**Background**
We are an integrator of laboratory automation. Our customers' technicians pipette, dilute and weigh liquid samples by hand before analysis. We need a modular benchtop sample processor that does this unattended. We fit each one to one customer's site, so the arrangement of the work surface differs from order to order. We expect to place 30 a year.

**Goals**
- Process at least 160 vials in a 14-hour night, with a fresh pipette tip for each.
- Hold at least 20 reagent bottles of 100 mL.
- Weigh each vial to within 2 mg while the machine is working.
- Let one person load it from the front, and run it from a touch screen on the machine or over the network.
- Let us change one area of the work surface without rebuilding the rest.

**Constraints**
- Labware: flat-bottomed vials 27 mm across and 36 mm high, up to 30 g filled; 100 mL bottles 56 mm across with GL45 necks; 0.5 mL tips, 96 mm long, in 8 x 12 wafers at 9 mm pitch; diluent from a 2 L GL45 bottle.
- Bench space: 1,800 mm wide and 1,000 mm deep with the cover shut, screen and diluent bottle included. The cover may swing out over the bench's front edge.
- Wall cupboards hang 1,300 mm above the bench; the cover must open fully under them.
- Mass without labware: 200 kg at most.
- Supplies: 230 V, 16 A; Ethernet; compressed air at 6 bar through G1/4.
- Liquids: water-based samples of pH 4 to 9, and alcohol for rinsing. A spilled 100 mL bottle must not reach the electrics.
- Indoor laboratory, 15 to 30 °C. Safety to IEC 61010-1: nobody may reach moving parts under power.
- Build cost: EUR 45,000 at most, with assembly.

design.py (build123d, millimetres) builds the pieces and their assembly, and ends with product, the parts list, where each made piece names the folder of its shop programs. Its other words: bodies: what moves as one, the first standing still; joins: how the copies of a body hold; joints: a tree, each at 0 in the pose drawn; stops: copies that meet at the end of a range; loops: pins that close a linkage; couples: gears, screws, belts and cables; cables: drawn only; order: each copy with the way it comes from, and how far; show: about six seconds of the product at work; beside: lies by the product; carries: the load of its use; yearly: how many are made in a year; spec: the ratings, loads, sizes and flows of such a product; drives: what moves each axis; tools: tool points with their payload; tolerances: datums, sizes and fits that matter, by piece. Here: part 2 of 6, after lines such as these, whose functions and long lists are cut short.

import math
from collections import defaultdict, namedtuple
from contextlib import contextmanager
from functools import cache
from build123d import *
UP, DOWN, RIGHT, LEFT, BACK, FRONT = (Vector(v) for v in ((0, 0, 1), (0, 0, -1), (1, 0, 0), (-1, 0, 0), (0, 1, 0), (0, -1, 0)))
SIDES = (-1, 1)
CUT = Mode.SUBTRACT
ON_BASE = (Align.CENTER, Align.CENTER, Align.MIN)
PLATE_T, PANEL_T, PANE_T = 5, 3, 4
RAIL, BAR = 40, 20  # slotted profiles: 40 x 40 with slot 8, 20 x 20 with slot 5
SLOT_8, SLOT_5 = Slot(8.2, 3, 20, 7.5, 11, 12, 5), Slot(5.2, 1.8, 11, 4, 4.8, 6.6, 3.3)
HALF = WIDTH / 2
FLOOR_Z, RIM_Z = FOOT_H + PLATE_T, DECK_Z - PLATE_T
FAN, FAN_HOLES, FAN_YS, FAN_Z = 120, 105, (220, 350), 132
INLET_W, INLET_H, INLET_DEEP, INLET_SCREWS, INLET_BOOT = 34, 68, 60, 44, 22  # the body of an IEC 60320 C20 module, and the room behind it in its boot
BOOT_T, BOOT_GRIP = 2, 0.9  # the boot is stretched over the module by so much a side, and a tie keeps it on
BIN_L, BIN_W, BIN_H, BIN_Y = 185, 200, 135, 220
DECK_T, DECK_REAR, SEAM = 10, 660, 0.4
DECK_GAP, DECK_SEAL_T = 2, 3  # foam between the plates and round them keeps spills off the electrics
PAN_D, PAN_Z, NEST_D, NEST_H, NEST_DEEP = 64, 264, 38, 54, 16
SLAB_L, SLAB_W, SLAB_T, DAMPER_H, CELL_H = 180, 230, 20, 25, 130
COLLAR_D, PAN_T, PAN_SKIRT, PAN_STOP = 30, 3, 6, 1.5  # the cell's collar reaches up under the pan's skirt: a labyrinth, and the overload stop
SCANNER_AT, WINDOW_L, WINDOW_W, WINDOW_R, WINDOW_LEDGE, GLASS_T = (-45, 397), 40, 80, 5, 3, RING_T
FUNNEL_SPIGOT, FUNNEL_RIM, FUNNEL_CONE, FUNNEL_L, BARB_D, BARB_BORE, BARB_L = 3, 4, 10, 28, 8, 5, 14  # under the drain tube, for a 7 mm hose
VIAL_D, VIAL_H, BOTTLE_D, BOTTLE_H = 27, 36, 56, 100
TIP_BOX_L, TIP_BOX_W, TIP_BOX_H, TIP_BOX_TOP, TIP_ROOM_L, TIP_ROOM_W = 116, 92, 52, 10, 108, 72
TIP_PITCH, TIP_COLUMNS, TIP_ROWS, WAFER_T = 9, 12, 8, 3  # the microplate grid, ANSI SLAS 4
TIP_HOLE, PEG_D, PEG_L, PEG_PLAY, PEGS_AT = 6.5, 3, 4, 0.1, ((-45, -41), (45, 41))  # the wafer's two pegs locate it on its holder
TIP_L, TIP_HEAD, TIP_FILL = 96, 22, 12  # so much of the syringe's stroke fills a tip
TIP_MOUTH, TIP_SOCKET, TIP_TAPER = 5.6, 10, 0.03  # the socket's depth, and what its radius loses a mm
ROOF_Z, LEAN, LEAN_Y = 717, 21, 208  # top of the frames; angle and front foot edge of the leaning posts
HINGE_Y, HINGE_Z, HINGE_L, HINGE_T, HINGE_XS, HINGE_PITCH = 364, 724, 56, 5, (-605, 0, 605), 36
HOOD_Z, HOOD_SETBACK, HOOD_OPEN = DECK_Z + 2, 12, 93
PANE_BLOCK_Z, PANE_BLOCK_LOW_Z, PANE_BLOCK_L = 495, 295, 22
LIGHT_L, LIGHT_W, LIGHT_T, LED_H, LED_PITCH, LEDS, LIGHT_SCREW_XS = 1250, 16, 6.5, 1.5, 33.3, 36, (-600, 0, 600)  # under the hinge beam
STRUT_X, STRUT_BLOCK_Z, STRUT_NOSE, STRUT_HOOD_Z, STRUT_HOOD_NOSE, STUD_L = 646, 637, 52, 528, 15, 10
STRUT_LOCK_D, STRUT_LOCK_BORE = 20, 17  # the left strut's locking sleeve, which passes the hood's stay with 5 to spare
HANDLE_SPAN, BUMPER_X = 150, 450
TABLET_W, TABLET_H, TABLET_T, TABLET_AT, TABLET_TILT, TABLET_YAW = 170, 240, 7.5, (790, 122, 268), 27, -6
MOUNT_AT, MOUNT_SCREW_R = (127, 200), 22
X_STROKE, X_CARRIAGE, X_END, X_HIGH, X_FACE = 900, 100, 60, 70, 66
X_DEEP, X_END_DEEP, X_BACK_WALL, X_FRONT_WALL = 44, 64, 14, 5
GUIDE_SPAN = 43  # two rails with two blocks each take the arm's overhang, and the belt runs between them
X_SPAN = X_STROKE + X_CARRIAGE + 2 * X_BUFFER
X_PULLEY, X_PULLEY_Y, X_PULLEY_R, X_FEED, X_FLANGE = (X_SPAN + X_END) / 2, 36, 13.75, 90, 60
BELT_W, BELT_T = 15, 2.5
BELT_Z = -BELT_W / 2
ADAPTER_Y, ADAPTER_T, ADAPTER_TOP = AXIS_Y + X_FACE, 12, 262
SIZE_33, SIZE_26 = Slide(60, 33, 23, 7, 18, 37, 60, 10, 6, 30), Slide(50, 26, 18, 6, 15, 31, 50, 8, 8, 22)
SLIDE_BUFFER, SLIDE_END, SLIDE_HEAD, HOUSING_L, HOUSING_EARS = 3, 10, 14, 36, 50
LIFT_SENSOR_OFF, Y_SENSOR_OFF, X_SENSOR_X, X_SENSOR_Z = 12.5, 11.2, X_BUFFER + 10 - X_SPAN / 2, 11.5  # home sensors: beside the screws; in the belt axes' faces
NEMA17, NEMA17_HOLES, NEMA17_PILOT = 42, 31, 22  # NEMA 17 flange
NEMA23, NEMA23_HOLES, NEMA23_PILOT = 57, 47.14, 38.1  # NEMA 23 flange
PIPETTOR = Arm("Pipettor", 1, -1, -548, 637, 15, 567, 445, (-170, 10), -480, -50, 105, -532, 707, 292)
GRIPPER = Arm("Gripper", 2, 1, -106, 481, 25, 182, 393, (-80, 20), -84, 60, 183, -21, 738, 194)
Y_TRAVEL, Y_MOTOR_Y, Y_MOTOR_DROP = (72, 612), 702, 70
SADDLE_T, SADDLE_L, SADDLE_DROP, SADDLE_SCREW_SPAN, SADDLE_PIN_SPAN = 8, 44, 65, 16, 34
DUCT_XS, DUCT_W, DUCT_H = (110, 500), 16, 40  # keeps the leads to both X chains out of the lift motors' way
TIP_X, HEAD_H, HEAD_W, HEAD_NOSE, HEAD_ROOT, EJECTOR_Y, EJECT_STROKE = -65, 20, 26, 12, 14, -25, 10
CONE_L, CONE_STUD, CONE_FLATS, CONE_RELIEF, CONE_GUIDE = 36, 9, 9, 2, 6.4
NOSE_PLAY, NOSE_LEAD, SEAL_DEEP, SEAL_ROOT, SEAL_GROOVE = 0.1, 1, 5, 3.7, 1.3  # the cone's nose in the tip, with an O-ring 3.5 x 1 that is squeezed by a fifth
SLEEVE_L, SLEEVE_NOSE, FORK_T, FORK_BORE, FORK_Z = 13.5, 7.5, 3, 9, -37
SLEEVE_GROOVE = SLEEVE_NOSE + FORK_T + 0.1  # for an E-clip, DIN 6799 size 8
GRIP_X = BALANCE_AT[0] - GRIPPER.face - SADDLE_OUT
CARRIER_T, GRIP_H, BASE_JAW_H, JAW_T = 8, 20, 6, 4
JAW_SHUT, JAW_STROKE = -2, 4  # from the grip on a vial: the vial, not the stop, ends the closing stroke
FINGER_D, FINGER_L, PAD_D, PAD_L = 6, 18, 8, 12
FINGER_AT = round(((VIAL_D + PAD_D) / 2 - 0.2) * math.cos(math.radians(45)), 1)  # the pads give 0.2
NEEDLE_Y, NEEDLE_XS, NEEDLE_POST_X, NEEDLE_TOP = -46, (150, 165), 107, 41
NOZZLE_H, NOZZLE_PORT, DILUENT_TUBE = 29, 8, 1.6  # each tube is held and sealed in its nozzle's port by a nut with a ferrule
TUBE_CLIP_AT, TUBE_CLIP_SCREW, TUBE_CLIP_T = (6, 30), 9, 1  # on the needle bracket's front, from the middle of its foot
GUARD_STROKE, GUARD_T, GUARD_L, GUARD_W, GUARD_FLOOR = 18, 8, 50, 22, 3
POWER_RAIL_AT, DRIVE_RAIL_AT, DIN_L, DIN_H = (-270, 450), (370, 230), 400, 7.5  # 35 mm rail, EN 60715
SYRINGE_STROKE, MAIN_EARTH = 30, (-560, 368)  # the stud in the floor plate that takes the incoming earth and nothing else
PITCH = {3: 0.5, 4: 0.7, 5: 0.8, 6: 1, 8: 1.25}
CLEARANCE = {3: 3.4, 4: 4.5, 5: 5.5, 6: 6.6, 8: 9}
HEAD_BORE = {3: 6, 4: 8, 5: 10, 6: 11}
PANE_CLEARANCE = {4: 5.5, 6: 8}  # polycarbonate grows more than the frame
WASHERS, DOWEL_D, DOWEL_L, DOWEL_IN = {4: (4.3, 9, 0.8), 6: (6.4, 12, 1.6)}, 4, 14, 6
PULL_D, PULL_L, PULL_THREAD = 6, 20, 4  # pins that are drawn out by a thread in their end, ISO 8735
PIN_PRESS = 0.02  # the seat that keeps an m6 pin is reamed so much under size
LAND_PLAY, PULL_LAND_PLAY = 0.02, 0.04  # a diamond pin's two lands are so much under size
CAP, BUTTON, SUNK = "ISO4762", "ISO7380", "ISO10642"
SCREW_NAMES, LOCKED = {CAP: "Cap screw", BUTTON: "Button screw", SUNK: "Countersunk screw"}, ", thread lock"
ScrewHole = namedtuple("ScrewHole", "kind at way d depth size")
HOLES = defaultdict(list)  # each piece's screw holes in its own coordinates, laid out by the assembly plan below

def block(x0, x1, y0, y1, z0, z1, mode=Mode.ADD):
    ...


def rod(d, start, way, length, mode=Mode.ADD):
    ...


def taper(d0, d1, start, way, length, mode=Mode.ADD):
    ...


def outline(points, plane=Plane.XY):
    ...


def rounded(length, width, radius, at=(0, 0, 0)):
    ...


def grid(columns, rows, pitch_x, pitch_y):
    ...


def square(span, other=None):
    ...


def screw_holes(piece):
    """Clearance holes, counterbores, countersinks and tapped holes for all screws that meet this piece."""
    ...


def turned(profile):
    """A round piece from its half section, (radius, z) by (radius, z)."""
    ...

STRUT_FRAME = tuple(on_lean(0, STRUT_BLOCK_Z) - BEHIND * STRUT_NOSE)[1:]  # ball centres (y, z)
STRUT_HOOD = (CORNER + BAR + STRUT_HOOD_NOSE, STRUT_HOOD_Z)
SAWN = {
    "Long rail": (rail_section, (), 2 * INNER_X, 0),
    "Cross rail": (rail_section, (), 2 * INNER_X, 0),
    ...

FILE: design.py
@cache
def make_tip_cone():
    """Drawn from the face that seats on the head: M6 stud with an O-ring in its relief, collar with spanner flats, the sleeve's guide, and the nose.

    The tip's rim stops on the guide's end, so it never wedges: only the nose's O-ring holds it, with about 20 N."""
    shoulder, guide, root = TIP_SOCKET - CONE_L, CONE_GUIDE / 2, SEAL_ROOT / 2
    nose = lambda deep: (TIP_MOUTH / 2 - NOSE_PLAY - TIP_TAPER * deep, shoulder - deep)
    lead, low, high = nose(TIP_SOCKET - NOSE_LEAD), nose(SEAL_DEEP + SEAL_GROOVE / 2), nose(SEAL_DEEP - SEAL_GROOVE / 2)
    half = [(1, -CONE_L), (lead[0] - NOSE_LEAD, -CONE_L), lead, low, (root, low[1]), (root, high[1]), high, nose(0), (guide, shoulder), (guide, -4), (5, -4), (5, 0),
            (2.3, 0), (2.3, CONE_RELIEF), (3, CONE_RELIEF), (3, CONE_STUD - 0.7), (2.3, CONE_STUD), (1.5, CONE_STUD), (1.5, 16 - CONE_L), (1, 15.7 - CONE_L)]
    with BuildPart() as cone:
        revolve(outline(half, Plane.XZ), Axis.Z)
        for side in SIDES:
            block(-5, 5, side * CONE_FLATS / 2, side * CONE_FLATS, -4, 0, CUT)
    return cone.part


@cache
def make_ejector_sleeve():
    """Floats in the fork between its shoulder and an E-clip, and stands 1.5 above a seated tip."""
    seat, bore = FORK_BORE / 2 - 0.05, CONE_GUIDE / 2 + 0.05
    return turned([(bore, 0), (5, 0), (5, SLEEVE_NOSE), (seat, SLEEVE_NOSE), (seat, SLEEVE_GROOVE), (4, SLEEVE_GROOVE), (4, SLEEVE_GROOVE + 1.05),
                   (seat, SLEEVE_GROOVE + 1.05), (seat, SLEEVE_L - 0.3), (seat - 0.3, SLEEVE_L), (bore, SLEEVE_L)])


@cache
def make_ejector_fork():
    with BuildPart() as fork:
        with BuildSketch():
            SlotCenterPoint((0, EJECTOR_Y / 2), (0, 0), 15)
            Circle(FORK_BORE / 2, mode=CUT)
        extrude(amount=FORK_T)
        screw_holes("Ejector fork")
    return fork.part


@cache
def make_gripper_carrier():
    front, reach, half = NEEDLE_Y - GUARD_W / 2 - 2, GRIP_X + 26, SADDLE_L / 2
    with BuildPart() as carrier:
        wing = (NEEDLE_POST_X - 14, NEEDLE_POST_X + 20)
        extrude(outline([(-8, -half), (wing[0], -half), (wing[0], front), (wing[1], front), (wing[1], -half), (reach, -half), (reach, half), (-8, half)]), amount=CARRIER_T, dir=DOWN)
        fillet(carrier.edges().filter_by(Axis.Z), 5.5)
        screw_holes("Gripper carrier")
    return carrier.part


@cache
def make_jaw():
    with BuildPart() as jaw:
        extrude(rounded(14, 2 * FINGER_AT + 10, 3), amount=JAW_T)
        screw_holes("Jaw")
    return jaw.part


@cache
def make_finger():
    with BuildPart() as finger:
        Cylinder(FINGER_D / 2, FINGER_L, align=ON_BASE)
        chamfer(finger.edges().filter_by(GeomType.CIRCLE), 0.3)
        screw_holes("Finger")
    return finger.part


@cache
def make_needle_bracket():
    """Drawn from the middle of its foot, with height as y."""
    reach, under = NEEDLE_XS[1] - NEEDLE_POST_X + 8, 16
    with BuildPart() as bracket:
        extrude(outline([(-10, 0), (10, 0), (10, under), (reach, under), (reach, NEEDLE_TOP), (-10, NEEDLE_TOP)]), amount=GUARD_W / 2, both=True, dir=UP)
        fillet(bracket.edges().filter_by(Axis.Z).sort_by_distance((10, under, 0))[0], 5.5)
        screw_holes("Needle bracket")
    return bracket.part


@cache
def make_drip_guard():
    with BuildPart() as guard:
        extrude(rounded(GUARD_L, GUARD_W, 2), amount=GUARD_T)
        extrude(rounded(31, GUARD_W - 5, 3.5, (6.5, 0, GUARD_FLOOR)), amount=GUARD_T, mode=CUT)
        screw_holes("Drip guard")
    return guard.part


# ---------------------------------------------------------------- bought: fasteners

@cache
def make_screw(standard, size, length):
    head_d, head_h, key = {CAP: ({3: 5.5, 4: 7, 5: 8.5, 6: 10}.get(size), size, {3: 2.5, 4: 3, 5: 4, 6: 5}.get(size)),
                           BUTTON: ({3: 5.7, 4: 7.6, 5: 9.5, 6: 10.5, 8: 14}[size], 0.55 * size, {3: 2, 4: 2.5, 5: 3, 6: 4, 8: 5}[size]),
                           SUNK: (2.24 * size, 0, {3: 2, 4: 2.5, 5: 3, 6: 4, 8: 5}[size])}[standard]
    r, big = size / 2, head_d / 2
    head = {CAP: [(r, 0), (big, 0), (big, 0.9 * head_h), (0.9 * big, head_h)],
            BUTTON: [(r, 0), (big, 0), (big, 0.15 * head_h), (0.8 * big, 0.62 * head_h), (0.45 * big, head_h)],
            SUNK: [(r, r - big), (big, 0)]}[standard]
    with BuildPart() as screw:
        revolve(outline([(0, -length), (r, -length), *head, (0, head_h)], Plane.XZ), Axis.Z)
        with BuildSketch(Plane.XY.offset(head_h)):
            RegularPolygon(key / 2, 6, major_radius=False)
        extrude(amount=-0.4 * size, mode=CUT)
    return screw.part


@cache
def make_lock_nut():
    with BuildPart() as nut:
        with BuildSketch():
            RegularPolygon(3.5, 6, major_radius=False)
        extrude(amount=3.2)
        taper(6.6, 5.6, (0, 0, 3.2), UP, 1.8)
        rod(4, (0, 0, 0), UP, 5, CUT)
    return nut.part


@cache
def make_e_clip():
    with BuildPart() as clip:
        Cylinder(8, 1, align=ON_BASE)
        rod(8, (0, 0, 0), UP, 1, CUT)
        block(0, 8, -3.5, 3.5, 0, 1, CUT)
    return clip.part


@cache
def make_o_ring(bore, cord):
    with BuildPart() as ring:
        Torus((bore + cord) / 2, cord / 2)
    return ring.part


NUTS = {SLOT_8: (18, 13.6, 6), SLOT_5: (9, 8, 3)}  # length, width and thickness of the T-slot nuts


@cache
def make_slot_nut(slot, size):
    with BuildPart() as nut:
        Box(*NUTS[slot], align=ON_BASE)
        rod(size, (0, 0, 0), UP, NUTS[slot][2], CUT)
    return nut.part


@cache
def make_angle_bracket(name, leg, width, wall):
    """A die-cast corner bracket with its legs along x and y."""
    with BuildPart() as bracket:
        extrude(outline([(0, 0), (leg, 0), (leg, wall), (wall, leg), (0, leg)]), amount=width / 2, both=True, dir=UP)
        block(wall, leg, wall, leg, 2 - width / 2, width / 2 - 2, CUT)
        screw_holes(name)
    return bracket.part


@cache
def make_pane_block():
    with BuildPart() as clip:
        block(-RAIL / 2, 10, -10, 10, 0, PANE_BLOCK_L)
        screw_holes("Pane block")
    return clip.part


@cache
def make_ring(bore, outer, width):
    """Bearings, buffers, pads and panel nuts."""
    with BuildPart() as ring:
        Cylinder(outer / 2, width, align=ON_BASE)
        if bore:
            rod(bore, (0, 0, 0), UP, width, CUT)
    return ring.part


# ---------------------------------------------------------------- bought: axes and motors

FLAT = 0.5  # depth of the flats that the couplings' set screws bear on


def shaft_with_flat(profile, radius, zs, turn=0):
    with BuildPart() as shaft:
        revolve(outline(profile, Plane.XZ), Axis.Z)
        with Locations(Rot(0, 0, turn)):
            block(radius - FLAT, radius + 1, -radius, radius, *zs, CUT)
    return shaft.part


def belt_loop(radius):
    with BuildSketch(Plane(origin=(0, X_PULLEY_Y, BELT_Z))) as loop:
        SlotCenterToCenter(2 * X_PULLEY, 2 * radius)
    return loop.sketch


X_BEARING_ZS = (BELT_Z - 11, BELT_Z + BELT_W + 3)


def guide_rail_section(play, middle=0):
    """Size 12 profile rail with its two raceways, as (y, z)."""
    half = [(X_DEEP + y, z + play) for y, z in ((0, 6), (3, 6), (4.2, 4.8), (5.6, 4.8), (6.8, 6), (8 + play, 6))]
    return outline([(y, middle + z) for y, z in half] + [(y, middle - z) for y, z in reversed(half)], Plane.YZ)


@cache
def make_x_profile():
    """The belt axis's profile with its end blocks and the motor's flange; its back is y = 0."""
    half = X_HIGH / 2
    with BuildPart() as axis:
        block(-X_SPAN / 2, X_SPAN / 2, 0, X_DEEP, -half, half)
        for chamber in ((-30, -19), (-16, 16), (19, 30)):
            block(-X_SPAN / 2, X_SPAN / 2, X_BACK_WALL, X_DEEP - X_FRONT_WALL, *chamber, CUT)
        for side in SIDES:
            centre = (side * X_PULLEY, X_PULLEY_Y)
            block(side * X_SPAN / 2, side * (X_SPAN / 2 + X_END), 0, X_END_DEEP, -half, half)
            block(side * X_SPAN / 2, side * X_PULLEY, X_PULLEY_Y - 18, X_PULLEY_Y + 18, BELT_Z - 2, BELT_Z + BELT_W + 2, CUT)
            rod(36, (*centre, BELT_Z - 2), UP, BELT_W + 4, CUT)
            rod(26, (*centre, X_BEARING_ZS[0]), UP, X_BEARING_ZS[1] + 8 - X_BEARING_ZS[0], CUT)
        block(-X_PULLEY - NEMA23 / 2, -X_PULLEY + NEMA23 / 2, X_PULLEY_Y - NEMA23 / 2, X_PULLEY_Y + NEMA23 / 2, half, X_FLANGE)
        rod(NEMA23_PILOT + 0.05, (-X_PULLEY, X_PULLEY_Y, half), UP, X_FLANGE - half, CUT)
        rod(14, (-X_PULLEY, X_PULLEY_Y, X_BEARING_ZS[1]), UP, half, CUT)
        rod(7, (-X_PULLEY, X_PULLEY_Y, half + 6), BACK, NEMA23 / 2, CUT)  # for the set screw's key
        rod(CLEARANCE[5], (X_SENSOR_X, X_DEEP, X_SENSOR_Z), FRONT, X_FRONT_WALL, CUT)
        screw_holes("X axis profile")
    return axis.part


@cache
def make_x_guide_rail():
    with BuildPart() as rail:
        extrude(guide_rail_section(0), amount=X_SPAN / 2, both=True, dir=RIGHT)
    return rail.part


@cache
def make_x_carriage():
    """Its four ball blocks and their plate are drawn as one."""
    with BuildPart() as carriage:
        block(-X_CARRIAGE / 2, X_CARRIAGE / 2, 46, X_FACE, -X_HIGH / 2, X_HIGH / 2)
        for side in SIDES:
            extrude(guide_rail_section(0.04, side * GUIDE_SPAN / 2), amount=X_CARRIAGE, both=True, dir=RIGHT, mode=CUT)
        run = X_PULLEY_Y + X_PULLEY_R
        block(-X_CARRIAGE, X_CARRIAGE, run, run + BELT_T, BELT_Z - 0.5, BELT_Z + BELT_W + 0.5, CUT)  # the belt's clamp
        screw_holes("X guide carriage")
    return carriage.part


@cache
def make_x_belt():  # belt and pulleys are drawn without their teeth
    with BuildPart() as belt:
        extrude(belt_loop(X_PULLEY_R + BELT_T), amount=BELT_W)
        extrude(belt_loop(X_PULLEY_R), amount=BELT_W, mode=CUT)
    return belt.part


@cache
def make_x_pulley(driven):
    top, low, high = 46 if driven else X_BEARING_ZS[1] + 7.5, BELT_Z - 0.5, BELT_Z + BELT_W + 0.5
    half = [(0, X_BEARING_ZS[0] + 0.5), (4.98, X_BEARING_ZS[0] + 0.5), (4.98, low - 2.5), (7, low - 2.5), (7, low), (X_PULLEY_R, low),
            (X_PULLEY_R, high), (7, high), (7, high + 2.5), (4.98, high + 2.5), (4.98, top), (0, top)]
    return shaft_with_flat(half, 4.98, (top - 10, top), 90) if driven else turned(half)


Coupling = namedtuple("Coupling", "outer length bores screw off_motor")
COUPLINGS, SET_SCREW_IN, SET_SCREW_L = {"X coupling": Coupling(25, 22, (6.35, 9.96), 4, 2), "Slide coupling": Coupling(20, 24, (5, 5.96), 3, 6)}, 5, 6


@cache
def make_set_screw(size):
    with BuildPart() as screw:
        rod(size, (0, 0, 0), DOWN, SET_SCREW_L)
        chamfer(screw.edges().sort_by(Axis.Z)[0], 0.12 * size)
        with BuildSketch():
            RegularPolygon(size / 4, 6, major_radius=False)
        extrude(amount=-2, mode=CUT)
    return screw.part


@cache
def make_coupling(name):
    """A jaw coupling with a bore and a set screw at each end."""
    size = COUPLINGS[name]
    with BuildPart() as coupling:
        Cylinder(size.outer / 2, size.length, align=ON_BASE)
        rod(size.bores[0], (0, 0, 0), UP, size.length / 2, CUT)
        rod(size.bores[1], (0, 0, size.length), DOWN, size.length / 2, CUT)
        screw_holes(name)
    return coupling.part


Motor = namedtuple("Motor", "flange pilot shaft shaft_l stack length rotor")
MOTORS = {"X motor": Motor(NEMA23, NEMA23_PILOT, 6.35, 12, 66, 85, 36), "Y motor": Motor(NEMA17, NEMA17_PILOT, 5, 18, 48, 70, 26),
          "Z motor": Motor(NEMA17, NEMA17_PILOT, 5, 18, 48, 105, 26)}
ELBOWS = {"X": 1, "Y": -1, "Z": -1}


@cache
def make_motor(name):
    """The case of a stepper with its encoder (and brake) behind the stack; its two plugs go toward +x, and the shaft points up from z = 0."""
    motor = MOTORS[name]
    half = motor.flange / 2
    with BuildPart() as case:
        block(-half, half, -half, half, -motor.length, 0)
        chamfer(case.edges().filter_by(Axis.Z), 2)
        if motor.flange == NEMA23:
            for x, y in square(NEMA23):
                block(x - 10, x + 10, y - 10, y + 10, -motor.length, -5, CUT)
        for z in (9, motor.stack - 7):  # the seams between the stack and its end caps
            with BuildSketch(Plane.XY.offset(-z)):
                Rectangle(motor.flange, motor.flange)
                RectangleRounded(motor.flange - 0.8, motor.flange - 0.8, 4, mode=CUT)
            extrude(amount=-0.6, mode=CUT)
        rod(motor.pilot, (0, 0, 0), UP, 1.6)
        rod(motor.rotor + 0.4, (0, 0, -9), DOWN, motor.stack - 16, CUT)
        rod(motor.shaft + 0.06, (0, 0, 2), DOWN, motor.stack + 4, CUT)
        screw_holes(name)
    return case.part


@cache
def make_motor_plugs(hand):
    """The angled power and encoder plugs, drawn from the motor's rear edge; the encoder's elbow is set toward -y or +y."""
    with BuildPart() as plugs:
        block(0, 20, -9, 9, 22, 48)
        rod(9, (12, 0, 48), UP, 18)
        block(0, 4, -7, 7, 2, 22)
        rod(14, (0, 0, 10), RIGHT, 24)
        rod(15.5, (4, 0, 10), RIGHT, 6)  # its ring nut
        rod(12, (17, 0, 10), BACK * hand, 14)
    return plugs.part


@cache
def make_cable_tie(width, height, radius):
    """Round a motor or the inlet's boot, with its lock toward +x."""
    with BuildPart() as tie:
        with BuildSketch():
            RectangleRounded(width + 2.4, height + 2.4, radius + 1.2)
            with Locations((width / 2 + 2.5, 0)):
                Rectangle(5, 7)
            RectangleRounded(width, height, radius, mode=CUT)
        extrude(amount=-4.8)
    return tie.part


@cache
def make_bundle_tie(bore):
    with BuildPart() as tie:
        Cylinder(bore / 2 + 1, 2.5)
        block(bore / 2, bore / 2 + 4, -2.2, 2.2, -2.2, 2.2)
        Cylinder(bore / 2, 5, mode=CUT)
    return tie.part


@cache
def make_rotor(name):
    motor = MOTORS[name]
    shaft, core = motor.shaft / 2, motor.rotor / 2
    half = [(0, -motor.stack), (shaft, -motor.stack), (shaft, 7.1 - motor.stack), (core, 7.1 - motor.stack), (core, -9.1), (shaft, -9.1), (shaft, motor.shaft_l), (0, motor.shaft_l)]
    return shaft_with_flat(half, shaft, (3, motor.shaft_l), -90 if motor.flange == NEMA23 else 0)


SLIDES = {"Y slide": (SIZE_26, Y_TRAVEL[1] - Y_TRAVEL[0]), **{f"{arm.name} lift": (SIZE_33, arm.lift[1] - arm.lift[0]) for arm in (PIPETTOR, GRIPPER)}}


def rail_length(name):
    size, stroke = SLIDES[name]
    return stroke + size.block_l + 2 * SLIDE_BUFFER


def housing_ears(z, thickness):
    with BuildSketch(Plane.XY.offset(z)) as ears:
        SlotOverall(HOUSING_EARS + 10, 24, rotation=90)
    extrude(ears.sketch, amount=thickness)


@cache
def make_coupling_housing(name, flange):
    """From a NEMA 17 flange of this height up to the two ears that are screwed to the slide, with a window for the set screw's key."""
    with BuildPart() as housing:
        extrude(rounded(NEMA17, NEMA17, 2), amount=flange)
        for x, y in square(NEMA17_HOLES):
            rod(6.5, (x, y, 5), UP, HOUSING_L, CUT)
        rod(28, (0, 0, 0), UP, HOUSING_L)
        housing_ears(HOUSING_L - 5, 5)
        rod(NEMA17_PILOT + 0.05, (0, 0, 0), UP, HOUSING_L, CUT)
        rod(7, (0, 0, 25), RIGHT, NEMA17 / 2, CUT)
        screw_holes(name)
    return housing.part


@cache
def make_slide_rail(name):
    """The U-rail along z from its motor end, its base at x = 0, with both bearing blocks."""
    size, length = SLIDES[name][0], rail_length(name)
    half, inner = size.width / 2, size.block_w / 2 + 0.04
    with BuildPart() as rail:
        block(0, size.wall, -half, half, 0, length)
        block(size.floor, size.wall, -inner, inner, 0, length, CUT)
        for side in SIDES:  # the raceways
            block(size.wall - 6, size.wall - 3, side * inner, side * (inner - 1.5), 0, length)
        block(0, size.height - 0.5, -half, half, length, length + SLIDE_END)
        block(0, size.height - 0.5, -half, half, -SLIDE_HEAD, 0)
        if size == SIZE_33:
            rod(NEMA17_PILOT, (size.axis, 0, -SLIDE_HEAD), DOWN, 2)
        rod(19, (size.axis, 0, -2), DOWN, SLIDE_HEAD, CUT)
        rod(13, (size.axis, 0, length + 2), UP, 5, CUT)
        rod(size.screw + 1, (size.axis, 0, -2), UP, length + 10, CUT)
        screw_holes(f"{name} rail")
    return rail.part


@cache
def make_slide_block(name, size):
    half, length = size.block_w / 2, size.block_l / 2
    with BuildPart() as nut:
        block(size.floor + 1, size.height, -half, half, -length, length)
        for side in SIDES:
            block(size.wall - 6.04, size.wall - 2.96, side * half, side * (half - 1.5), -length, length, CUT)
        rod(size.screw + 0.1, (size.axis, 0, -length), UP, 2 * length, CUT)
        screw_holes(name)
    return nut.part


Y_GEAR = Y_MOTOR_Y - Y_TRAVEL[1] - SIZE_26.block_l / 2 - SLIDE_BUFFER  # from the rail's end to the mitre gears' apex


@cache
def make_ball_screw(name):
    size, length = SLIDES[name][0], rail_length(name)
    r, journal = size.screw / 2, 2.98
    body = [(journal, -SLIDE_HEAD - 4), (5.5, -SLIDE_HEAD - 4), (5.5, -SLIDE_HEAD), (journal, -SLIDE_HEAD), (journal, -2), (r, -2),
            (r, length + 1), (journal, length + 1), (journal, length + 7), (0, length + 7)]
    if size == SIZE_33:
        return shaft_with_flat([(0, -30), (journal, -30), *body], journal, (-30, -20))
    return turned([(0, 5 - Y_GEAR), (4.9, 5 - Y_GEAR), (8.9, 9 - Y_GEAR), (8.9, 12 - Y_GEAR), (journal, 12 - Y_GEAR), *body])  # it carries one of the mitre gears


@cache
def make_mitre_gearbox():
    """About the gears' apex: the screw comes in from -y, the motor hangs below."""
    with BuildPart() as box:
        block(-14.5, 14.5, SLIDE_HEAD - Y_GEAR, 15, -15, 15)
        rod(28, (0, 0, -15), DOWN, Y_MOTOR_DROP - HOUSING_L - 15)
        housing_ears(HOUSING_L - Y_MOTOR_DROP, 10)
        rod(NEMA17_PILOT, (0, 0, HOUSING_L - Y_MOTOR_DROP), DOWN, 2)
        block(-11, 11, SLIDE_HEAD - Y_GEAR, 11, -12.5, 11, CUT)
        rod(19, (0, 0, -12), DOWN, Y_MOTOR_DROP - 12, CUT)
        screw_holes("Mitre gearbox")
    return box.part


@cache
def make_mitre_pinion():
    end = 20 - Y_MOTOR_DROP
    return shaft_with_flat([(0, -5), (4.9, -5), (8.9, -9), (8.9, -12), (5, -12), (5, -16), (2.98, -16), (2.98, -28), (5, -28), (5, -32), (2.98, -32), (2.98, end), (0, end)], 2.98, (end, end + 10))


@cache
def make_diamond_pin():
    """Round where it is pressed in; above, only two lands bear, so that it takes up an error in the holes' distance."""
    with BuildPart() as pin:
        extrude(outline([(-1.4, 0), (0, -2.8), (1.4, 0), (0, 2.8)]), amount=DOWEL_L)
        rod(DOWEL_D - LAND_PLAY, (0, 0, 0), UP, DOWEL_L, Mode.INTERSECT)
        rod(DOWEL_D, (0, 0, 0), UP, DOWEL_IN)
    return pin.part


@cache
def make_pull_pin(diamond):
    """Its tapped end lies flush with the adapter's back; the diamond one bears in the carriage on two lands."""
    tip = PULL_L - ADAPTER_T
    with BuildPart() as pin:
        if diamond:
            extrude(outline([(-2.1, 0), (0, -4.2), (2.1, 0), (0, 4.2)]), amount=tip)
        rod(PULL_D - PULL_LAND_PLAY * diamond, (0, 0, 0), UP, tip, Mode.INTERSECT if diamond else Mode.ADD)
        rod(PULL_D, (0, 0, tip), UP, ADAPTER_T)
        rod(PULL_THREAD, (0, 0, PULL_L), DOWN, 2 * PULL_THREAD, CUT)
    return pin.part


SENSOR_D, SENSOR_PITCH, SENSOR_TAIL = 5, 0.5, 6  # the barrel of an inductive sensor has the fine thread M5 x 0.5
SLIDE_SENSOR_GAP = 1.8  # a slide's sensor stands so far behind its buffer's face that the block stops short of it from full speed
SENSOR_FITS = {"X home sensor": (X_DEEP, 1), "Slide home sensor": (SLIDE_END, SLIDE_BUFFER - SLIDE_SENSOR_GAP)}  # the wall, and how far the face stands out


@cache
def make_home_sensor(wall, proud):
    """An inductive sensor, M5, from the wall's inner face; its hexagon seats on the wall and so sets the switching gap."""
    with BuildPart() as sensor:
        rod(SENSOR_D, (0, 0, -proud), UP, wall + proud)
        with BuildSketch(Plane.XY.offset(wall)):
            RegularPolygon(3, 6, major_radius=False)
        extrude(amount=3)
        rod(4, (0, 0, wall), UP, SENSOR_TAIL)
    return sensor.part


# ---------------------------------------------------------------- bought: on the tool heads

@cache
def make_ejector_cylinder():
    with BuildPart() as cylinder:
        extrude(rounded(24, 24, 3), amount=-30)
        rod(12.06, (0, 0, -9), DOWN, 6 + EJECT_STROKE, CUT)
        rod(6.06, (0, 0, -9), DOWN, 30, CUT)
        screw_holes("Ejector cylinder")
    return cylinder.part


@cache
def make_ejector_piston():
    with BuildPart() as piston:
        rod(12, (0, 0, -9), DOWN, 6)
        rod(6, (0, 0, -9), DOWN, 25)
        screw_holes("Ejector piston")
    return piston.part


@cache
def make_fitting():
    """Tube fitting, M5."""
    return turned([(1, -4), (2.5, -4), (2.5, 0), (4, 0), (4, 11), (3.2, 11), (3.2, 13), (1.7, 13), (1.7, 3), (1, 3)])


@cache
def make_tip():
    """A long 0.5 mL tip, hanging from its rim."""
    mouth, bore = TIP_MOUTH / 2, TIP_MOUTH / 2 - TIP_TAPER * TIP_SOCKET
    return turned([(mouth, 0), (3.8, 0), (3.8, -TIP_HEAD), (3.2, -TIP_HEAD), (0.7, -TIP_L), (0.3, -TIP_L), (bore, -TIP_HEAD), (bore, -TIP_SOCKET)])


JAW_GUIDE = 5  # the jaws' T-guide in the gripper's body
JAW_RACK_GAP = 0.5  # each rack passes over the other jaw
PINION_D, JAW_RACK_W, JAW_RACK_H = 6, 3, 4  # module 0.5, 12 teeth: over the guide, it ties the two jaws together; drawn without teeth


@cache
def make_gripper_body():
    with BuildPart() as body:
        extrude(rounded(60, 32, 2), amount=-GRIP_H)
        reach = FINGER_AT + 7 + JAW_STROKE
        block(-reach, reach, -5.04, 5.04, -GRIP_H, JAW_GUIDE - GRIP_H, CUT)
        block(-reach, reach, -8.04, 8.04, 1.96 - GRIP_H, JAW_GUIDE + 0.04 - GRIP_H, CUT)
        racks = PINION_D / 2 + JAW_RACK_W + 0.04
        block(-reach, reach, -racks, racks, JAW_GUIDE - GRIP_H, JAW_GUIDE + JAW_RACK_H + 0.1 - GRIP_H, CUT)
        block(7 - FINGER_AT - JAW_SHUT, FINGER_AT + JAW_SHUT - 7, -9, 9, -GRIP_H, JAW_GUIDE - 0.1 - GRIP_H)
        rod(3.06, (0, 0, JAW_GUIDE - 3.1 - GRIP_H), UP, JAW_RACK_H + 6.2, CUT)
        screw_holes("Gripper body")
    return body.part


@cache
def make_base_jaw():
    """Its rack reaches toward -x, past the pinion."""
    with BuildPart() as jaw:
        block(-FINGER_AT - JAW_STROKE - 2, 7, PINION_D / 2, PINION_D / 2 + JAW_RACK_W, JAW_GUIDE + JAW_RACK_GAP, JAW_GUIDE + JAW_RACK_H)
        block(-7, 7, PINION_D / 2, PINION_D / 2 + JAW_RACK_W, JAW_GUIDE, JAW_GUIDE + JAW_RACK_GAP)
        block(-7, 7, -8, 8, 2, JAW_GUIDE)
        block(-7, 7, -5, 5, -0.5, 2)
        block(-7, 7, -8, 8, -BASE_JAW_H, -0.5)
        screw_holes("Base jaw")
    return jaw.part


@cache
def make_jaw_pinion():
    with BuildPart() as pinion:
        rod(PINION_D - 0.1, (0, 0, 0), UP, JAW_RACK_H)
        rod(3, (0, 0, -3), UP, JAW_RACK_H + 6)
    return pinion.part


@cache
def make_needle_valve():
    """A diluent nozzle, M6, from the face that seats on its bracket, with a flat-bottomed M6 port on top."""
    floor = NOZZLE_H - NOZZLE_PORT
    return turned([(0.3, -42), (0.6, -42), (0.6, -35), (2.4, -35), (2.4, -8), (3, -8), (3, 0), (6.5, 0), (6.5, 4), (5.5, 4), (5.5, NOZZLE_H - 4), (6.5, NOZZLE_H - 4),
                   (6.5, NOZZLE_H), (3, NOZZLE_H), (3, floor), (0.3, floor)])


@cache
def make_ferrule_nut():
    """From the port's floor: the ferrule, which the nut drives onto that floor and round the tube, then the M6 thread and the hexagon."""
    with BuildPart() as nut:
        rod(4.6, (0, 0, 0), UP, 2)
        rod(6, (0, 0, 2), UP, NOZZLE_PORT - 1)
        with BuildSketch(Plane.XY.offset(NOZZLE_PORT + 1)):
            RegularPolygon(3.5, 6, major_radius=False)
        extrude(amount=2.5)
        rod(DILUENT_TUBE, (0, 0, 0), UP, 2 * NOZZLE_PORT, CUT)
    return nut.part


@cache
def make_tube_clip():
    """Holds both diluent tubes side by side, along y."""
    t = TUBE_CLIP_T
    with BuildPart() as clip:
        block(0, TUBE_CLIP_SCREW + 4, -3.5, 3.5, 0, t)
        block(-DILUENT_TUBE - t, DILUENT_TUBE + t, -3.5, 3.5, 0, DILUENT_TUBE + 2 * t)
        fillet(clip.edges().filter_by(Axis.Y).group_by(Axis.Z)[-1], t)
        block(-DILUENT_TUBE, DILUENT_TUBE, -3.5, 3.5, t, t + DILUENT_TUBE, CUT)
        screw_holes("Tube clip")
    return clip.part


@cache
def make_guard_cylinder():
    """A guided mini cylinder, with the slot for its table toward +x."""
    with BuildPart() as cylinder:
        block(-10, 10, -12, 11 + GUARD_STROKE, -12, 0)
        block(6, 10, -9, 9 + GUARD_STROKE, -5.04, -1.96, CUT)
        block(4, 7, -9, 9 + GUARD_STROKE, -7.04, -0.96, CUT)
        screw_holes("Guard cylinder")
    return cylinder.part


@cache
def make_guard_table():
    with BuildPart() as table:
        block(4.04, 6.96, -9, 9, -7, -1)
        block(6, 11, -9, 9, -5, -2)
        block(10.2, 26, -9, 9, -6, -0.5)
        screw_holes("Guard table")
    return table.part


# ---------------------------------------------------------------- bought: hood

@cache
def make_hinge_leaf(name):
    """About the pin; the fixed leaf has the two outer knuckles and the pin."""
    way, half, under = 1 if name == "Fixed hinge leaf" else -1, HINGE_L / 2, ROOF_Z - HINGE_Z
    with BuildPart() as leaf:
        block(-half, half, way * 2, way * 36, under, under + HINGE_T)
        rod(10.6, (-half, 0, 0), RIGHT, HINGE_L, CUT)
        for start, length in ((-half, 14), (half - 14, 14)) if way > 0 else ((14.1 - half, HINGE_L - 28.2),):
            rod(10, (start, 0, 0), RIGHT, length)
            block(start, start + length, way * 2, way * 8, under, under + HINGE_T)
        rod(5 if way > 0 else 5.06, (-half, 0, 0), RIGHT, HINGE_L, Mode.ADD if way > 0 else CUT)
        screw_holes(name)
    return leaf.part


def strut_length(opening):
    turn = math.radians(opening)
    y, z = STRUT_HOOD[0] - HINGE_Y, STRUT_HOOD[1] - HINGE_Z
    return math.dist(STRUT_FRAME, (HINGE_Y + y * math.cos(turn) + z * math.sin(turn), HINGE_Z - y * math.sin(turn) + z * math.cos(turn)))


STRUT_SHUT, STRUT_OPEN, STRUT_TUBE = strut_length(0), strut_length(HOOD_OPEN), 215


def ball_socket():
    """About a 10 mm ball whose stud leaves along x, on either side."""
    Sphere(8)
    Sphere(5.05, mode=CUT)
    rod(7.5, (-9, 0, 0), RIGHT, 18, CUT)


@cache
def make_strut_tube():
    with BuildPart() as tube:
        rod(8, (0, 0, 6), UP, 20)
        rod(15, (0, 0, 22), UP, STRUT_TUBE - 22)
        ball_socket()
        stroke = STRUT_OPEN - STRUT_SHUT
        rod(12.06, (0, 0, STRUT_TUBE - 15), DOWN, stroke + 12, CUT)
        rod(6.06, (0, 0, STRUT_TUBE), DOWN, 16, CUT)
    return tube.part

@cache
def make_strut_rod():
    reach = STRUT_OPEN - STRUT_TUBE + 15
    with BuildPart() as piston:
        rod(6, (0, 0, 6), UP, reach)
        rod(8, (0, 0, 6), UP, 14)
        rod(12, (0, 0, reach), UP, 8)
        ball_socket()
    return piston.part


@cache
def make_strut_lock():
    """Sits on the rod's neck; drawn from the rod's ball, in line. With the hood open, its spring tips its free end onto the tube's end."""
    outer, bore, end = STRUT_LOCK_D / 2, STRUT_LOCK_BORE / 2, STRUT_OPEN - STRUT_TUBE - 1
    return turned([(4, 14), (outer, 14), (outer, end), (bore, end), (bore, 17), (4, 17)])


@cache
def make_ball_stud():
    """A 10 mm ball on an M6 stud, DIN 71803."""
    with BuildPart() as stud:
        Sphere(5)
        rod(6, (0, 0, 0), UP, STUD_L + 7)
        with BuildSketch(Plane.XY.offset(STUD_L)):
            RegularPolygon(5, 6, major_radius=False)
        extrude(amount=-2)
    return stud.part


@cache
def make_handle():
    """A bow that rises toward the front from its two feet."""
    half, reach, rise = HANDLE_SPAN / 2, 44, 24
    with BuildPart() as handle:
        with BuildLine() as bow:
            FilletPolyline((-half, -9, 0), (-half, -reach, rise), (half, -reach, rise), (half, -9, 0), radius=26)
        with BuildSketch(Plane(origin=bow.line @ 0, z_dir=bow.line % 0)):
            Circle(9)
        sweep()
        for side in SIDES:
            rod(19.6, (side * half, 0, 0), FRONT, 16)
        screw_holes("Handle")
    return handle.part


@cache
def make_fitted_box(name, length, width, height, radius=2):
    """Housings that are sold shut: the hood switch and its actuator, the RFID reader, the code reader, the leak sensor; and the X axes' buffers."""
    with BuildPart() as box:
        extrude(rounded(length, width, radius), amount=height)
        screw_holes(name)
    return box.part


@cache
def make_light_strip():
    with BuildPart() as strip:
        extrude(rounded(LIGHT_L, LIGHT_W, 2), amount=LIGHT_T)
        with GridLocations(LED_PITCH, 0, LEDS, 1):
            Box(14, 8, LIGHT_T + LED_H, align=ON_BASE)
        screw_holes("Light strip")
    return strip.part


# ---------------------------------------------------------------- bought: electrics and fluids

@cache
def make_din_rail():
    with BuildPart() as rail:
        half = [(13.5, 0), (13.5, DIN_H - 1), (17.5, DIN_H - 1), (17.5, DIN_H), (12.5, DIN_H), (12.5, 1)]
        extrude(outline(half + [(-y, z) for y, z in reversed(half)], Plane.YZ), amount=DIN_L / 2, both=True, dir=RIGHT)
        screw_holes("Mounting rail")
    return rail.part


MODULES = {"Breaker": (36, 85, 70), "Logic supply": (48, 125, 115), "Motor supply": (70, 125, 125), "Contactor": (45, 70, 75), "Safety relay": (22.5, 100, 110),
           "Switched terminals": (31, 60, 42), "Terminal block": (62, 60, 42), "Network switch": (30, 100, 70), "Controller": (105, 105, 50), "USB supply": (15, 90, 60), "Stepper drive": (30, 115, 80)}


@cache
def make_module(name):
    """A unit for the 35 mm rail, with a row of terminals on each shoulder; the rail's top is z = 0."""
    width, length, height = MODULES[name]
    with BuildPart() as module:
        block(-width / 2, width / 2, -length / 2, length / 2, 0, height)
        for side in SIDES:
            block(-width / 2, width / 2, side * (length / 2 - 14), side * length / 2, height - 14, height, CUT)
            block(2 - width / 2, width / 2 - 2, side * (length / 2 - 12), side * (length / 2 - 2), height - 14, height - 6)
            block(-width / 2, width / 2, side * 17.5, side * 20, -3, 0)
            block(-width / 2, width / 2, side * 17, side * 17.5, -3, -1)
    return module.part


def foot_flange(length, width):
    extrude(rounded(length, width, 3), amount=5)


@cache
def make_regulator():
    with BuildPart() as unit:
        foot_flange(70, 40)
        rod(30, (0, 0, 5), UP, 60)
        block(-20, 20, -20, 20, 65, 105)
        rod(28, (0, 0, 105), UP, 35)
        rod(36, (0, -20, 85), FRONT, 14)
        screw_holes("Filter regulator")
    return unit.part


@cache
def make_manifold():
    with BuildPart() as unit:
        foot_flange(100, 70)
        block(-36, 36, -35, 35, 5, 24)
        for x, _ in grid(4, 1, 17, 0):
            block(x - 7, x + 7, -32, 28, 24, 58)
        screw_holes("Valve manifold")
    return unit.part


@cache
def make_syringe_pump():
    """Motor and screw in the housing; valve and glass barrel on its front."""
    with BuildPart() as unit:
        foot_flange(74, 70)
        block(-22, 22, -15, 35, 5, 135)
        block(-15, 15, -35, -15, 108, 135)
        rod(11, (0, -26, 108), DOWN, 45)
        rod(7.36, (0, -26, 105), DOWN, 45, CUT)
        block(-4.04, 4.04, -15, 0, 50 - SYRINGE_STROKE, 58, CUT)
        screw_holes("Syringe pump")
    return unit.part


@cache
def make_plunger():
    with BuildPart() as plunger:
        rod(7.3, (0, -26, 58), UP, 46)
        block(-4, 4, -32, -0.04, 50, 58)
    return plunger.part


@cache
def make_diluent_pump():
    with BuildPart() as unit:
        foot_flange(74, 60)
        block(-21, 21, -21, 21, 5, 70)
        rod(44, (0, 0, 70), UP, 26)
        screw_holes("Diluent pump")
    return unit.part


@cache
def make_damper():
    with BuildPart() as damper:
        Cylinder(15, DAMPER_H, align=ON_BASE)
        screw_holes("Damper")
    return damper.part


@cache
def make_weigh_cell():
    seat = PAN_Z - PAN_T - FLOOR_Z - DAMPER_H - SLAB_T
    with BuildPart() as cell:
        rod(COLLAR_D, (0, 0, CELL_H), UP, seat - PAN_STOP - CELL_H)
        rod(18, (0, 0, CELL_H), UP, seat - CELL_H, CUT)
        rod(14, (0, 0, CELL_H), UP, seat - CELL_H)
        rod(6, (0, 0, seat), UP, 6)
        extrude(rounded(110, 170, 6), amount=CELL_H)
        screw_holes("Weigh cell")
    return cell.part


@cache
def make_pan():
    """Drawn from its top. It lifts off the cell's pin, and its boss centres the nest."""
    rim, under = PAN_D / 2, -PAN_T - PAN_SKIRT
    return turned([(0, 3.5), (3.03, 3.5), (3.03, -PAN_T), (rim - 1.5, -PAN_T), (rim - 1.5, under), (rim, under), (rim, 0), (5.9, 0), (5.9, 6), (0, 6)])


@cache
def make_hose_barb():
    """M8, for a 7 mm hose, from the face that seats."""
    barb, bore = BARB_D / 2, BARB_BORE / 2
    with BuildPart() as fitting:
        revolve(outline([(bore, -10), (barb, -10), (barb, 4 + BARB_L - 3), (barb - 0.7, 4 + BARB_L), (bore, 4 + BARB_L)], Plane.XZ), Axis.Z)
        with BuildSketch():
            RegularPolygon(6, 6, major_radius=False)
            Circle(bore, mode=CUT)
        extrude(amount=4)
    return fitting.part


@cache
def make_waste_bin():
    """Drawn from the middle of its outer bottom edge; its front plate lies on the left panel."""
    with BuildPart() as box:
        block(0, BIN_L, -BIN_W / 2, BIN_W / 2, 0, BIN_H)
        block(2, BIN_L - 2, 2 - BIN_W / 2, BIN_W / 2 - 2, 2, BIN_H, CUT)
        block(-2, 0, -BIN_W / 2 - 5, BIN_W / 2 + 5, -5, BIN_H + 5)
        block(-14, -2, -40, 40, BIN_H - 22, BIN_H - 18)
        block(-14, -11, -40, 40, BIN_H - 32, BIN_H - 18)
    return box.part


@cache
def make_fan():
    with BuildPart() as fan:
        extrude(rounded(FAN, FAN, 5), amount=25)
        rod(FAN - 4, (0, 0, 0), UP, 25, CUT)
        rod(42, (0, 0, 2), UP, 23)
        for turn in (0, 90):
            with Locations(Pos(0, 0, 23.5) * Rot(0, 0, turn + 45)):
                Box(FAN, 4, 3)
        with Locations(*[Rot(0, 0, 360 * k / 7) * Pos(36, 0, 12) * Rot(35, 0, 0) for k in range(7)]):
            Box(36, 24, 1.5)
        screw_holes("Fan")
    return fan.part


@cache
def make_fan_guard():
    with BuildPart() as guard:
        with BuildSketch():
            RectangleRounded(FAN, FAN, 5)
            for radius in range(56, 10, -8):
                Circle(radius, mode=CUT)
                Circle(radius - 5.5)
            for turn in (45, 135):
                Rectangle(FAN, 3, rotation=turn)
        extrude(amount=5)
        screw_holes("Fan guard")
    return guard.part


PANEL_PARTS = {  # half sections from the panel's outer face, z outward
    "Stop button": [(0, -40), (11, -40), (11, 0), (15, 0), (15, 10), (9, 10), (9, 20), (18, 22), (18, 31), (12, 36), (0, 37)],
    "Start button": [(0, -28), (8, -28), (8, 0), (10.5, 0), (10.5, 1), (9, 2.5), (7.5, 2.5), (7.5, 2), (0, 2)],
    "Network socket": [(0, -30), (11, -30), (11, 0), (14.5, 0), (14.5, 4), (8, 4), (8, -10), (0, -10)],
    "Waste outlet": [(2.5, -36), (3.3, -36), (4, -33), (4, -22), (8, -22), (8, 0), (10.5, 0), (10.5, 4), (4, 4), (4, 15), (3.3, 18), (2.5, 18)],
    "Air inlet": [(2.5, -24), (8, -24), (8, 0), (10.5, 0), (10.5, 12), (6.58, 12), (6.58, 1), (2.5, 1)],  # G1/4 socket, ISO 228
}


@cache
def make_panel_part(name):
    return turned(PANEL_PARTS[name])


@cache
def make_mains_inlet():
    with BuildPart() as inlet:
        extrude(rounded(INLET_SCREWS + 8, INLET_H + 6, 3), amount=3)
        extrude(rounded(INLET_W, INLET_H, 2), amount=-INLET_DEEP)
        extrude(rounded(29, 21, 3, (0, -18, 3)), amount=-20, mode=CUT)  # IEC 60320 C20: takes a C19 connector of 28 x 20
        for x, y in ((-6.5, -22), (6.5, -22), (0, -14)):
            block(x - 2.5, x + 2.5, y - 1, y + 1, -17, -3)
        block(-11, 11, 8, 27, 3, 6)
        screw_holes("Mains inlet")
    return inlet.part


@cache
def make_inlet_boot():
    """Its mouth is stretched over the back of the inlet, and it covers the terminals; drawn from that back."""
    with BuildPart() as boot:
        extrude(rounded(INLET_W + 2 * BOOT_T, INLET_H + 2 * BOOT_T, 2 + BOOT_T, (0, 0, 15)), amount=-15 - INLET_BOOT - BOOT_T)
        extrude(rounded(INLET_W - 2 * BOOT_GRIP, INLET_H - 2 * BOOT_GRIP, 2 - BOOT_GRIP, (0, 0, 15)), amount=-15, mode=CUT)
        extrude(rounded(INLET_W, INLET_H, 2), amount=-INLET_BOOT, mode=CUT)
        rod(10, (0, 0, 0), DOWN, 2 * INLET_BOOT, CUT)
    return boot.part


@cache
def make_grommet(wall):
    return turned([(2.2, -wall - 1.5), (5, -wall - 1.5), (5, -wall), (4.5, -wall), (4.5, 0), (6.5, 0), (6.5, 1.5), (2.2, 1.5)])


def chain_end_x(arm):
    """An X chain is fixed at the middle of its bracket's stroke."""
    return arm.chain_x + arm.axis_x - arm.carriage_x


@cache
def make_chain_end(name, chain):
    """A channel along x with a crossbar to tie the leads to."""
    half, room = chain.end / 2, chain.room_w / 2
    with BuildPart() as end:
        Box(chain.end, chain.width, chain.height, align=ON_BASE)
        block(-half, half, -room, room, chain.floor, chain.floor + chain.room_h, CUT)
        for side in SIDES:
            block(side * 3, side * half, -room, room, chain.floor, chain.height, CUT)
        screw_holes(name)
    return end.part


@cache
def make_wiring_duct():
    """With its lid on; the slots in its walls are left off."""
    half = (DUCT_XS[1] - DUCT_XS[0]) / 2
    with BuildPart() as duct:
        Box(2 * half, DUCT_W, DUCT_H, align=ON_BASE)
        block(-half, half, 1 - DUCT_W / 2, DUCT_W / 2 - 1, 1, DUCT_H - 1, CUT)
    return duct.part


@cache
def make_deck_seal(length):
    """Foam tape, from the top edge of the face that it is stuck to."""
    with BuildPart() as seal:
        Box(DECK_SEAL_T, length, DECK_T, align=(Align.MIN, Align.CENTER, Align.MAX))
    return seal.part


@cache
def make_reader_glass():
    with BuildPart() as glass:
        extrude(rounded(WINDOW_L - 0.4, WINDOW_W - 0.4, WINDOW_R), amount=-GLASS_T)
    return glass.part


@cache
def make_switch_plug():
    return turned([(0, 0), (4.5, 0), (4.5, 13), (2.5, 22), (0, 22)])


# ---------------------------------------------------------------- bought: tablet and glassware

TABLET_PLACE = Pos(*TABLET_AT) * Rot(0, 0, TABLET_YAW) * Rot(90 - TABLET_TILT, 0, 0)
CRADLE_BACK, MOUNT_STUD = -TABLET_T - 13, 9  # the cradle screws onto an M8 stud of the outer ball
MOUNT_PAD, MOUNT_WAY = (TABLET_PLACE * Pos(0, 0, CRADLE_BACK)).position - Vector(HALF, *MOUNT_AT), Plane(TABLET_PLACE).z_dir


@cache
def make_tablet():
    with BuildPart() as tablet:
        extrude(rounded(TABLET_W, TABLET_H, 11), amount=-TABLET_T)
        block(-75, 75, -99, 99, -1, 0, CUT)
        for d, y in ((11, -109.5), (3, 109.5)):  # the home key and the camera
            rod(d, (0, y, 0), DOWN, 0.4, CUT)
    return tablet.part


@cache
def make_screen():
    with BuildPart() as screen:
        block(-75, 75, -99, 99, -1, 0)
    return screen.part


@cache
def make_cradle():
    """Two corner cups and a sprung top clip on a back plate; their lips reach over the tablet's face."""
    half_w, half_h = TABLET_W / 2, TABLET_H / 2
    with BuildPart() as cradle:
        block(-20, 20, -half_h, half_h + 4, -TABLET_T - 5, -TABLET_T)
        block(-half_w, half_w, -half_h, 20 - half_h, -TABLET_T - 5, -TABLET_T)
        block(-16, 16, half_h - 3, half_h + 7, -TABLET_T - 5, 2)
        for side in SIDES:
            extrude(rounded(22, 22, 8, (side * (half_w - 8), 8 - half_h, -TABLET_T - 5)), amount=TABLET_T + 6.5)
        block(half_w - 10, half_w + 9, 10, 40, -TABLET_T - 16, -TABLET_T)
        block(0, half_w, 15, 35, -TABLET_T - 5, -TABLET_T)
        extrude(rounded(TABLET_W, TABLET_H, 11), amount=-TABLET_T, mode=CUT)
        extrude(rounded(TABLET_W - 6, TABLET_H - 6, 8), amount=2, mode=CUT)
        rod(40, (0, 0, CRADLE_BACK), UP, 8)
        rod(8, (0, 0, CRADLE_BACK), UP, MOUNT_STUD + 1, CUT)
    return cradle.part


@cache
def make_tablet_mount():
    """Round base, two balls and the arm between them, from the middle of the base on the panel."""
    near, far = Vector(30, 0, 0), MOUNT_PAD - MOUNT_WAY * 22
    with BuildPart() as mount:
        rod(60, (0, 0, 0), RIGHT, 6)
        rod(14, (0, 0, 0), RIGHT, 24)
        rod(14, MOUNT_PAD, -MOUNT_WAY, 16)
        rod(8, MOUNT_PAD, MOUNT_WAY, MOUNT_STUD)
        with Locations(near, far):
            Sphere(15)
        rod(24, near, far - near, (far - near).length)
        screw_holes("Tablet mount")
    return mount.part


@cache
def make_vial():
    r = VIAL_D / 2
    return turned([(0, 0), (r - 1, 0), (r, 1), (r, VIAL_H), (r - 1.2, VIAL_H), (r - 1.2, 1.2), (0, 1.2)])


@cache
def make_bottle(d, height, wall, capped=False):
    """A laboratory bottle with a GL45 neck, ISO 4796-1; an open one shows its thread, as rings."""
    r, neck = d / 2, height - 26
    ridges = [] if capped else [point for z in (height - 13, height - 9, height - 5) for point in ((20.5, z - 1.2), (22.3, z), (20.5, z + 1.2))]
    shoulder = neck - 1.2 * (r - 19) - 8
    with BuildPart() as bottle:
        with BuildSketch(Plane.XZ) as half:
            with BuildLine():
                Polyline((0, 0), (r, 0), (r, shoulder), (19, neck), (19, neck + 4), (22, neck + 6), (22, neck + 8), (20.5, neck + 9), *ridges, (20.5, height),
                         (16, height), (16, neck), (r - wall, shoulder), (r - wall, wall), (0, wall), close=True)
            make_face()
            for corner, radius in (((r, 0), 5), ((r, shoulder), 0.5 * r), ((r - wall, shoulder), 0.5 * r - wall)):
                fillet(half.sketch_local.vertices().sort_by_distance(corner)[0], radius)
        revolve(axis=Axis.Z)
    return bottle.part


@cache
def make_bottle_cap():
    return turned([(20.5, -15), (27, -15), (27, 8), (2.5, 8), (2.5, 0), (20.5, 0)])


@cache
def make_tip_wafer():
    with BuildPart() as wafer:
        extrude(rounded(TIP_BOX_L, TIP_BOX_W, 2), amount=WAFER_T)
        block(-11, 11, -TIP_BOX_W / 2 - 2, -TIP_BOX_W / 2 - 0.2, -6, WAFER_T)
        block(-11, 11, -TIP_BOX_W / 2 - 2, -TIP_BOX_W / 2, 0, WAFER_T)
        for xy in PEGS_AT:
            rod(PEG_D, (*xy, 0), DOWN, PEG_L - 1)
            taper(PEG_D, PEG_D - 1, (*xy, 1 - PEG_L), DOWN, 1)
        with BuildSketch():
            with GridLocations(TIP_PITCH, TIP_PITCH, TIP_COLUMNS, TIP_ROWS):
                Circle(3.3)
        extrude(amount=WAFER_T, mode=CUT)
    return wafer.part


@cache
def make_pouring_ring():
    return turned([(16.5, 0), (20.5, 0), (21, 5), (16.5, 5), (14.5, 2), (14.5, -5), (15.9, -5), (15.9, 0)])


# ---------------------------------------------------------------- the assembly plan: places, screws and order

PLACES, BODIES, THREADS, SCREWS = defaultdict(list), defaultdict(list, frame=[]), defaultdict(list), {}
BODY_OF, SLOTTED, JOINS, ORDER = {}, {}, [], []
BENCHES = [ORDER]
JOINTS, STOPS, COUPLES, DRIVES, LOOPS = [], [], [], [], []
PLUGS, SENSORS, PORTS, LUGS = {}, {}, {}, {}  # where cables and tubes end


def at(origin, z_dir=UP, x_dir=None):
    return Plane(origin=origin, z_dir=z_dir, x_dir=x_dir).location


def xyz(vector):
    return [round(v, 4) for v in Vector(vector)]


def piece_of(name):
    return name.rpartition("-")[0]


def place_of(name):
    return PLACES[piece_of(name)][int(name.rpartition("-")[2]) - 1]


def copy(piece, place, body="frame"):
    PLACES[piece].append(place)
    name = f"{piece}-{len(PLACES[piece])}"
    BODIES[body].append(name)
    BODY_OF[name] = body
    return name


def put(names, *moves):
    """One step of the order; the moves lead from the pieces' place outward."""
    moves = moves or (UP * 60,)
    way = {"from": xyz(moves[0].normalized()), "travel": round(moves[0].length, 1)} if len(moves) == 1 else {"path": [xyz(m) for m in moves]}
    BENCHES[-1].append({"put": list(names), **way})


def fit(piece, places, *moves, body="frame"):
    names = [copy(piece, place, body) for place in (places if isinstance(places, list) else [places])]
    put(names, *moves)
    return names if isinstance(places, list) else names[0]


@contextmanager
def bench(name, *moves):
    """What is fitted inside is built aside, and then goes in as one."""
    BENCHES.append([])
    yield
    steps = BENCHES.pop()
    BENCHES[-1].append({"group": name, "steps": steps})
    put([f"@{name}"], *moves)


def fit_slotted(piece, place, *moves, slot=SLOT_8, body="frame"):
    """A slotted profile, with all of its nuts slid in beforehand."""
    with bench(f"{piece} {len(PLACES[piece]) + 1} with its nuts", *moves):
        name = fit(piece, place, body=body)
        put([], Plane(place).z_dir * (SAWN[piece][2] + RAIL))
        SLOTTED[name] = (slot, BENCHES[-1][-1]["put"])
    return name


def hole(name, kind, point, way, d, depth, size):
    frame = Plane(place_of(name))
    start = frame.to_local_coords(Vector(point))
    new = ScrewHole(kind, Vector(xyz(start)), Vector(xyz(frame.to_local_coords(point + way) - start)).normalized(), d, depth, size)
    if any(old.kind == kind and (old.at - new.at).length < 0.01 for old in HOLES[piece_of(name)]):
        return None
    HOLES[piece_of(name)].append(new)
    return new


def tap(name, point, way, size, engaged, thru=0, drill=0, fine=0):
    """A tapped hole: through a wall of that thickness, or blind with room under the screw's tip."""
    depth = thru or math.ceil(engaged + 1.5 * PITCH[size])
    if new := hole(name, "thread", Vector(point), way, size, depth, size):
        THREADS[piece_of(name)].append({"male": False, "d": size, "pitch": fine or PITCH[size], "from": xyz(new.at), "to": xyz(new.at + new.way * depth)})
        if not thru and piece_of(name) in MADE:
            hole(name, "tap drill", Vector(point), way, round(size - PITCH[size], 1), drill or depth + math.ceil(2 * PITCH[size]), size)


def bolt(standard, size, length, seats, way, grip, through, into, sink=0, thru=0, washer=0, in_slot=None, moves=(), locked=False, bore=0):
    """Screws whose heads bear at the seats and that clamp so much grip: their holes, their slot nuts and their step. All that ride on an arm are locked."""
    piece = f"{SCREW_NAMES[standard]} M{size}x{length}" + LOCKED * (locked or BODY_OF[into] not in ("frame", "hood"))
    SCREWS[piece] = (standard, size, length)
    names = []
    for seat in map(Vector, seats):
        seat += way * sink
        for name in through:
            hole(name, "clearance", seat + way * washer, way, bore or (PANE_CLEARANCE if piece_of(name) in PANES else CLEARANCE)[size], grip - washer, size)
        if sink:
            hole(through[0], "counterbore", seat - way * sink, way, HEAD_BORE[size], sink, size)
        if standard == SUNK:
            hole(through[0], "countersink", seat, way, 2.24 * size, 0.62 * size, size)
        if into in SLOTTED and in_slot is not False:
            slot, nuts = SLOTTED[into]
            nuts.append(copy(f"Slot {int(slot.gap)} nut M{size}", at(seat + way * (grip + slot.lip), way, Plane(place_of(into)).z_dir), BODY_OF[into]))
        else:
            tap(into, seat + way * grip, way, size, length - grip, thru)
        names.append(copy(piece, at(seat, -way), BODY_OF[into]))
    put(names, *(moves or (-way * (length + sink + 2),)))
    before, step = ([{}] + BENCHES[-1])[-2:]
    if {**before, "put": 0} == {**step, "put": 0} and piece_of(before["put"][0]) == piece:  # one row of screws, one step
        before["put"] += BENCHES[-1].pop()["put"]
    return names


def screw_pane(size, points, way, pane, into, thru=0):
    """Button screws on washers, in a pane's oversize holes."""
    t = WASHERS[size][2]
    fit(f"Washer M{size}", [at(point, -way) for point in points], -way * 20, body=BODY_OF[into])
    bolt(BUTTON, size, 16 if size == 6 else 10, [Vector(point) - way * t for point in points], way, t + PANE_T, [pane], into, thru=thru, washer=t)


def pin(points, way, grip, plate, into, pulled=False):
    """A round dowel and a diamond pin, driven through a plate's reamed holes into the piece under it. Pulled ones sit tight in the plate, and can be drawn out again."""
    pins, line = [], Vector(points[1]) - Vector(points[0])
    pieces, d, deep = (("Pull dowel", "Pull diamond pin"), PULL_D, PULL_L - grip) if pulled else (("Dowel", "Diamond pin"), DOWEL_D, DOWEL_IN)
    for piece, point in zip(pieces, map(Vector, points)):
        hole(plate, "dowel", point, way, d - PIN_PRESS * pulled, grip, d)
        hole(into, "dowel", point + way * grip, way, d - PIN_PRESS * (piece_of(into) in MADE), deep + 1, d)
        if piece_of(into) in MADE:
            hole(into, "tap drill", point + way * grip, way, d - 0.2, deep + 3, d)
        pins.append(copy(piece, at(point + way * (grip + deep), -way, line), BODY_OF[into]))
        JOINS.append([pins[-1], plate if pulled else into, "press"])
    put(pins, -way * 40)


def fit_tie(piece, place, round_):
    tie = copy(piece, place, BODY_OF[round_])
    BENCHES[-1].append({"put": [tie], "in_place": "tied"})
    JOINS.append([tie, round_, "tie"])


def join_cores(slot, seats, way, through, into, grip=0, **more):
    """The profiles' usual joint: a cap screw sunk to the floor of one's slot, into the other's tapped end."""
    size, length, across_ = (6, 45, RAIL) if slot == SLOT_8 else (4, 25, BAR)
    bolt(CAP, size, length, seats, way, across_ - slot.deep + grip, through, into, sink=slot.deep, in_slot=False, **more)


def fit_bracket(corner, first, second, into, small=False, body="frame"):
    """An angle bracket in a corner; its first leg lies on into[0]."""
    piece, size, length, wall, span = ("Hood bracket", 4, 8, 3, 25) if small else ("Frame bracket", 6, 12, 4, 18)
    bracket = fit(piece, at(corner, first.cross(second), first), (first + second) * 15, body=body)
    for leg, other, rail in ((first, second, into[0]), (second, first, into[1])):
        bolt(CAP, size, length, [Vector(corner) + leg * span + other * wall], -other, wall, [bracket], rail, moves=[other * 45])


def joint(name, kind, on, moves, point, axis, span=None, **more):
    JOINTS.append({"name": name, "type": kind, "on": on, "moves": moves, "at": xyz(point), "axis": xyz(axis), **({"range": list(span)} if span else {}), **more})
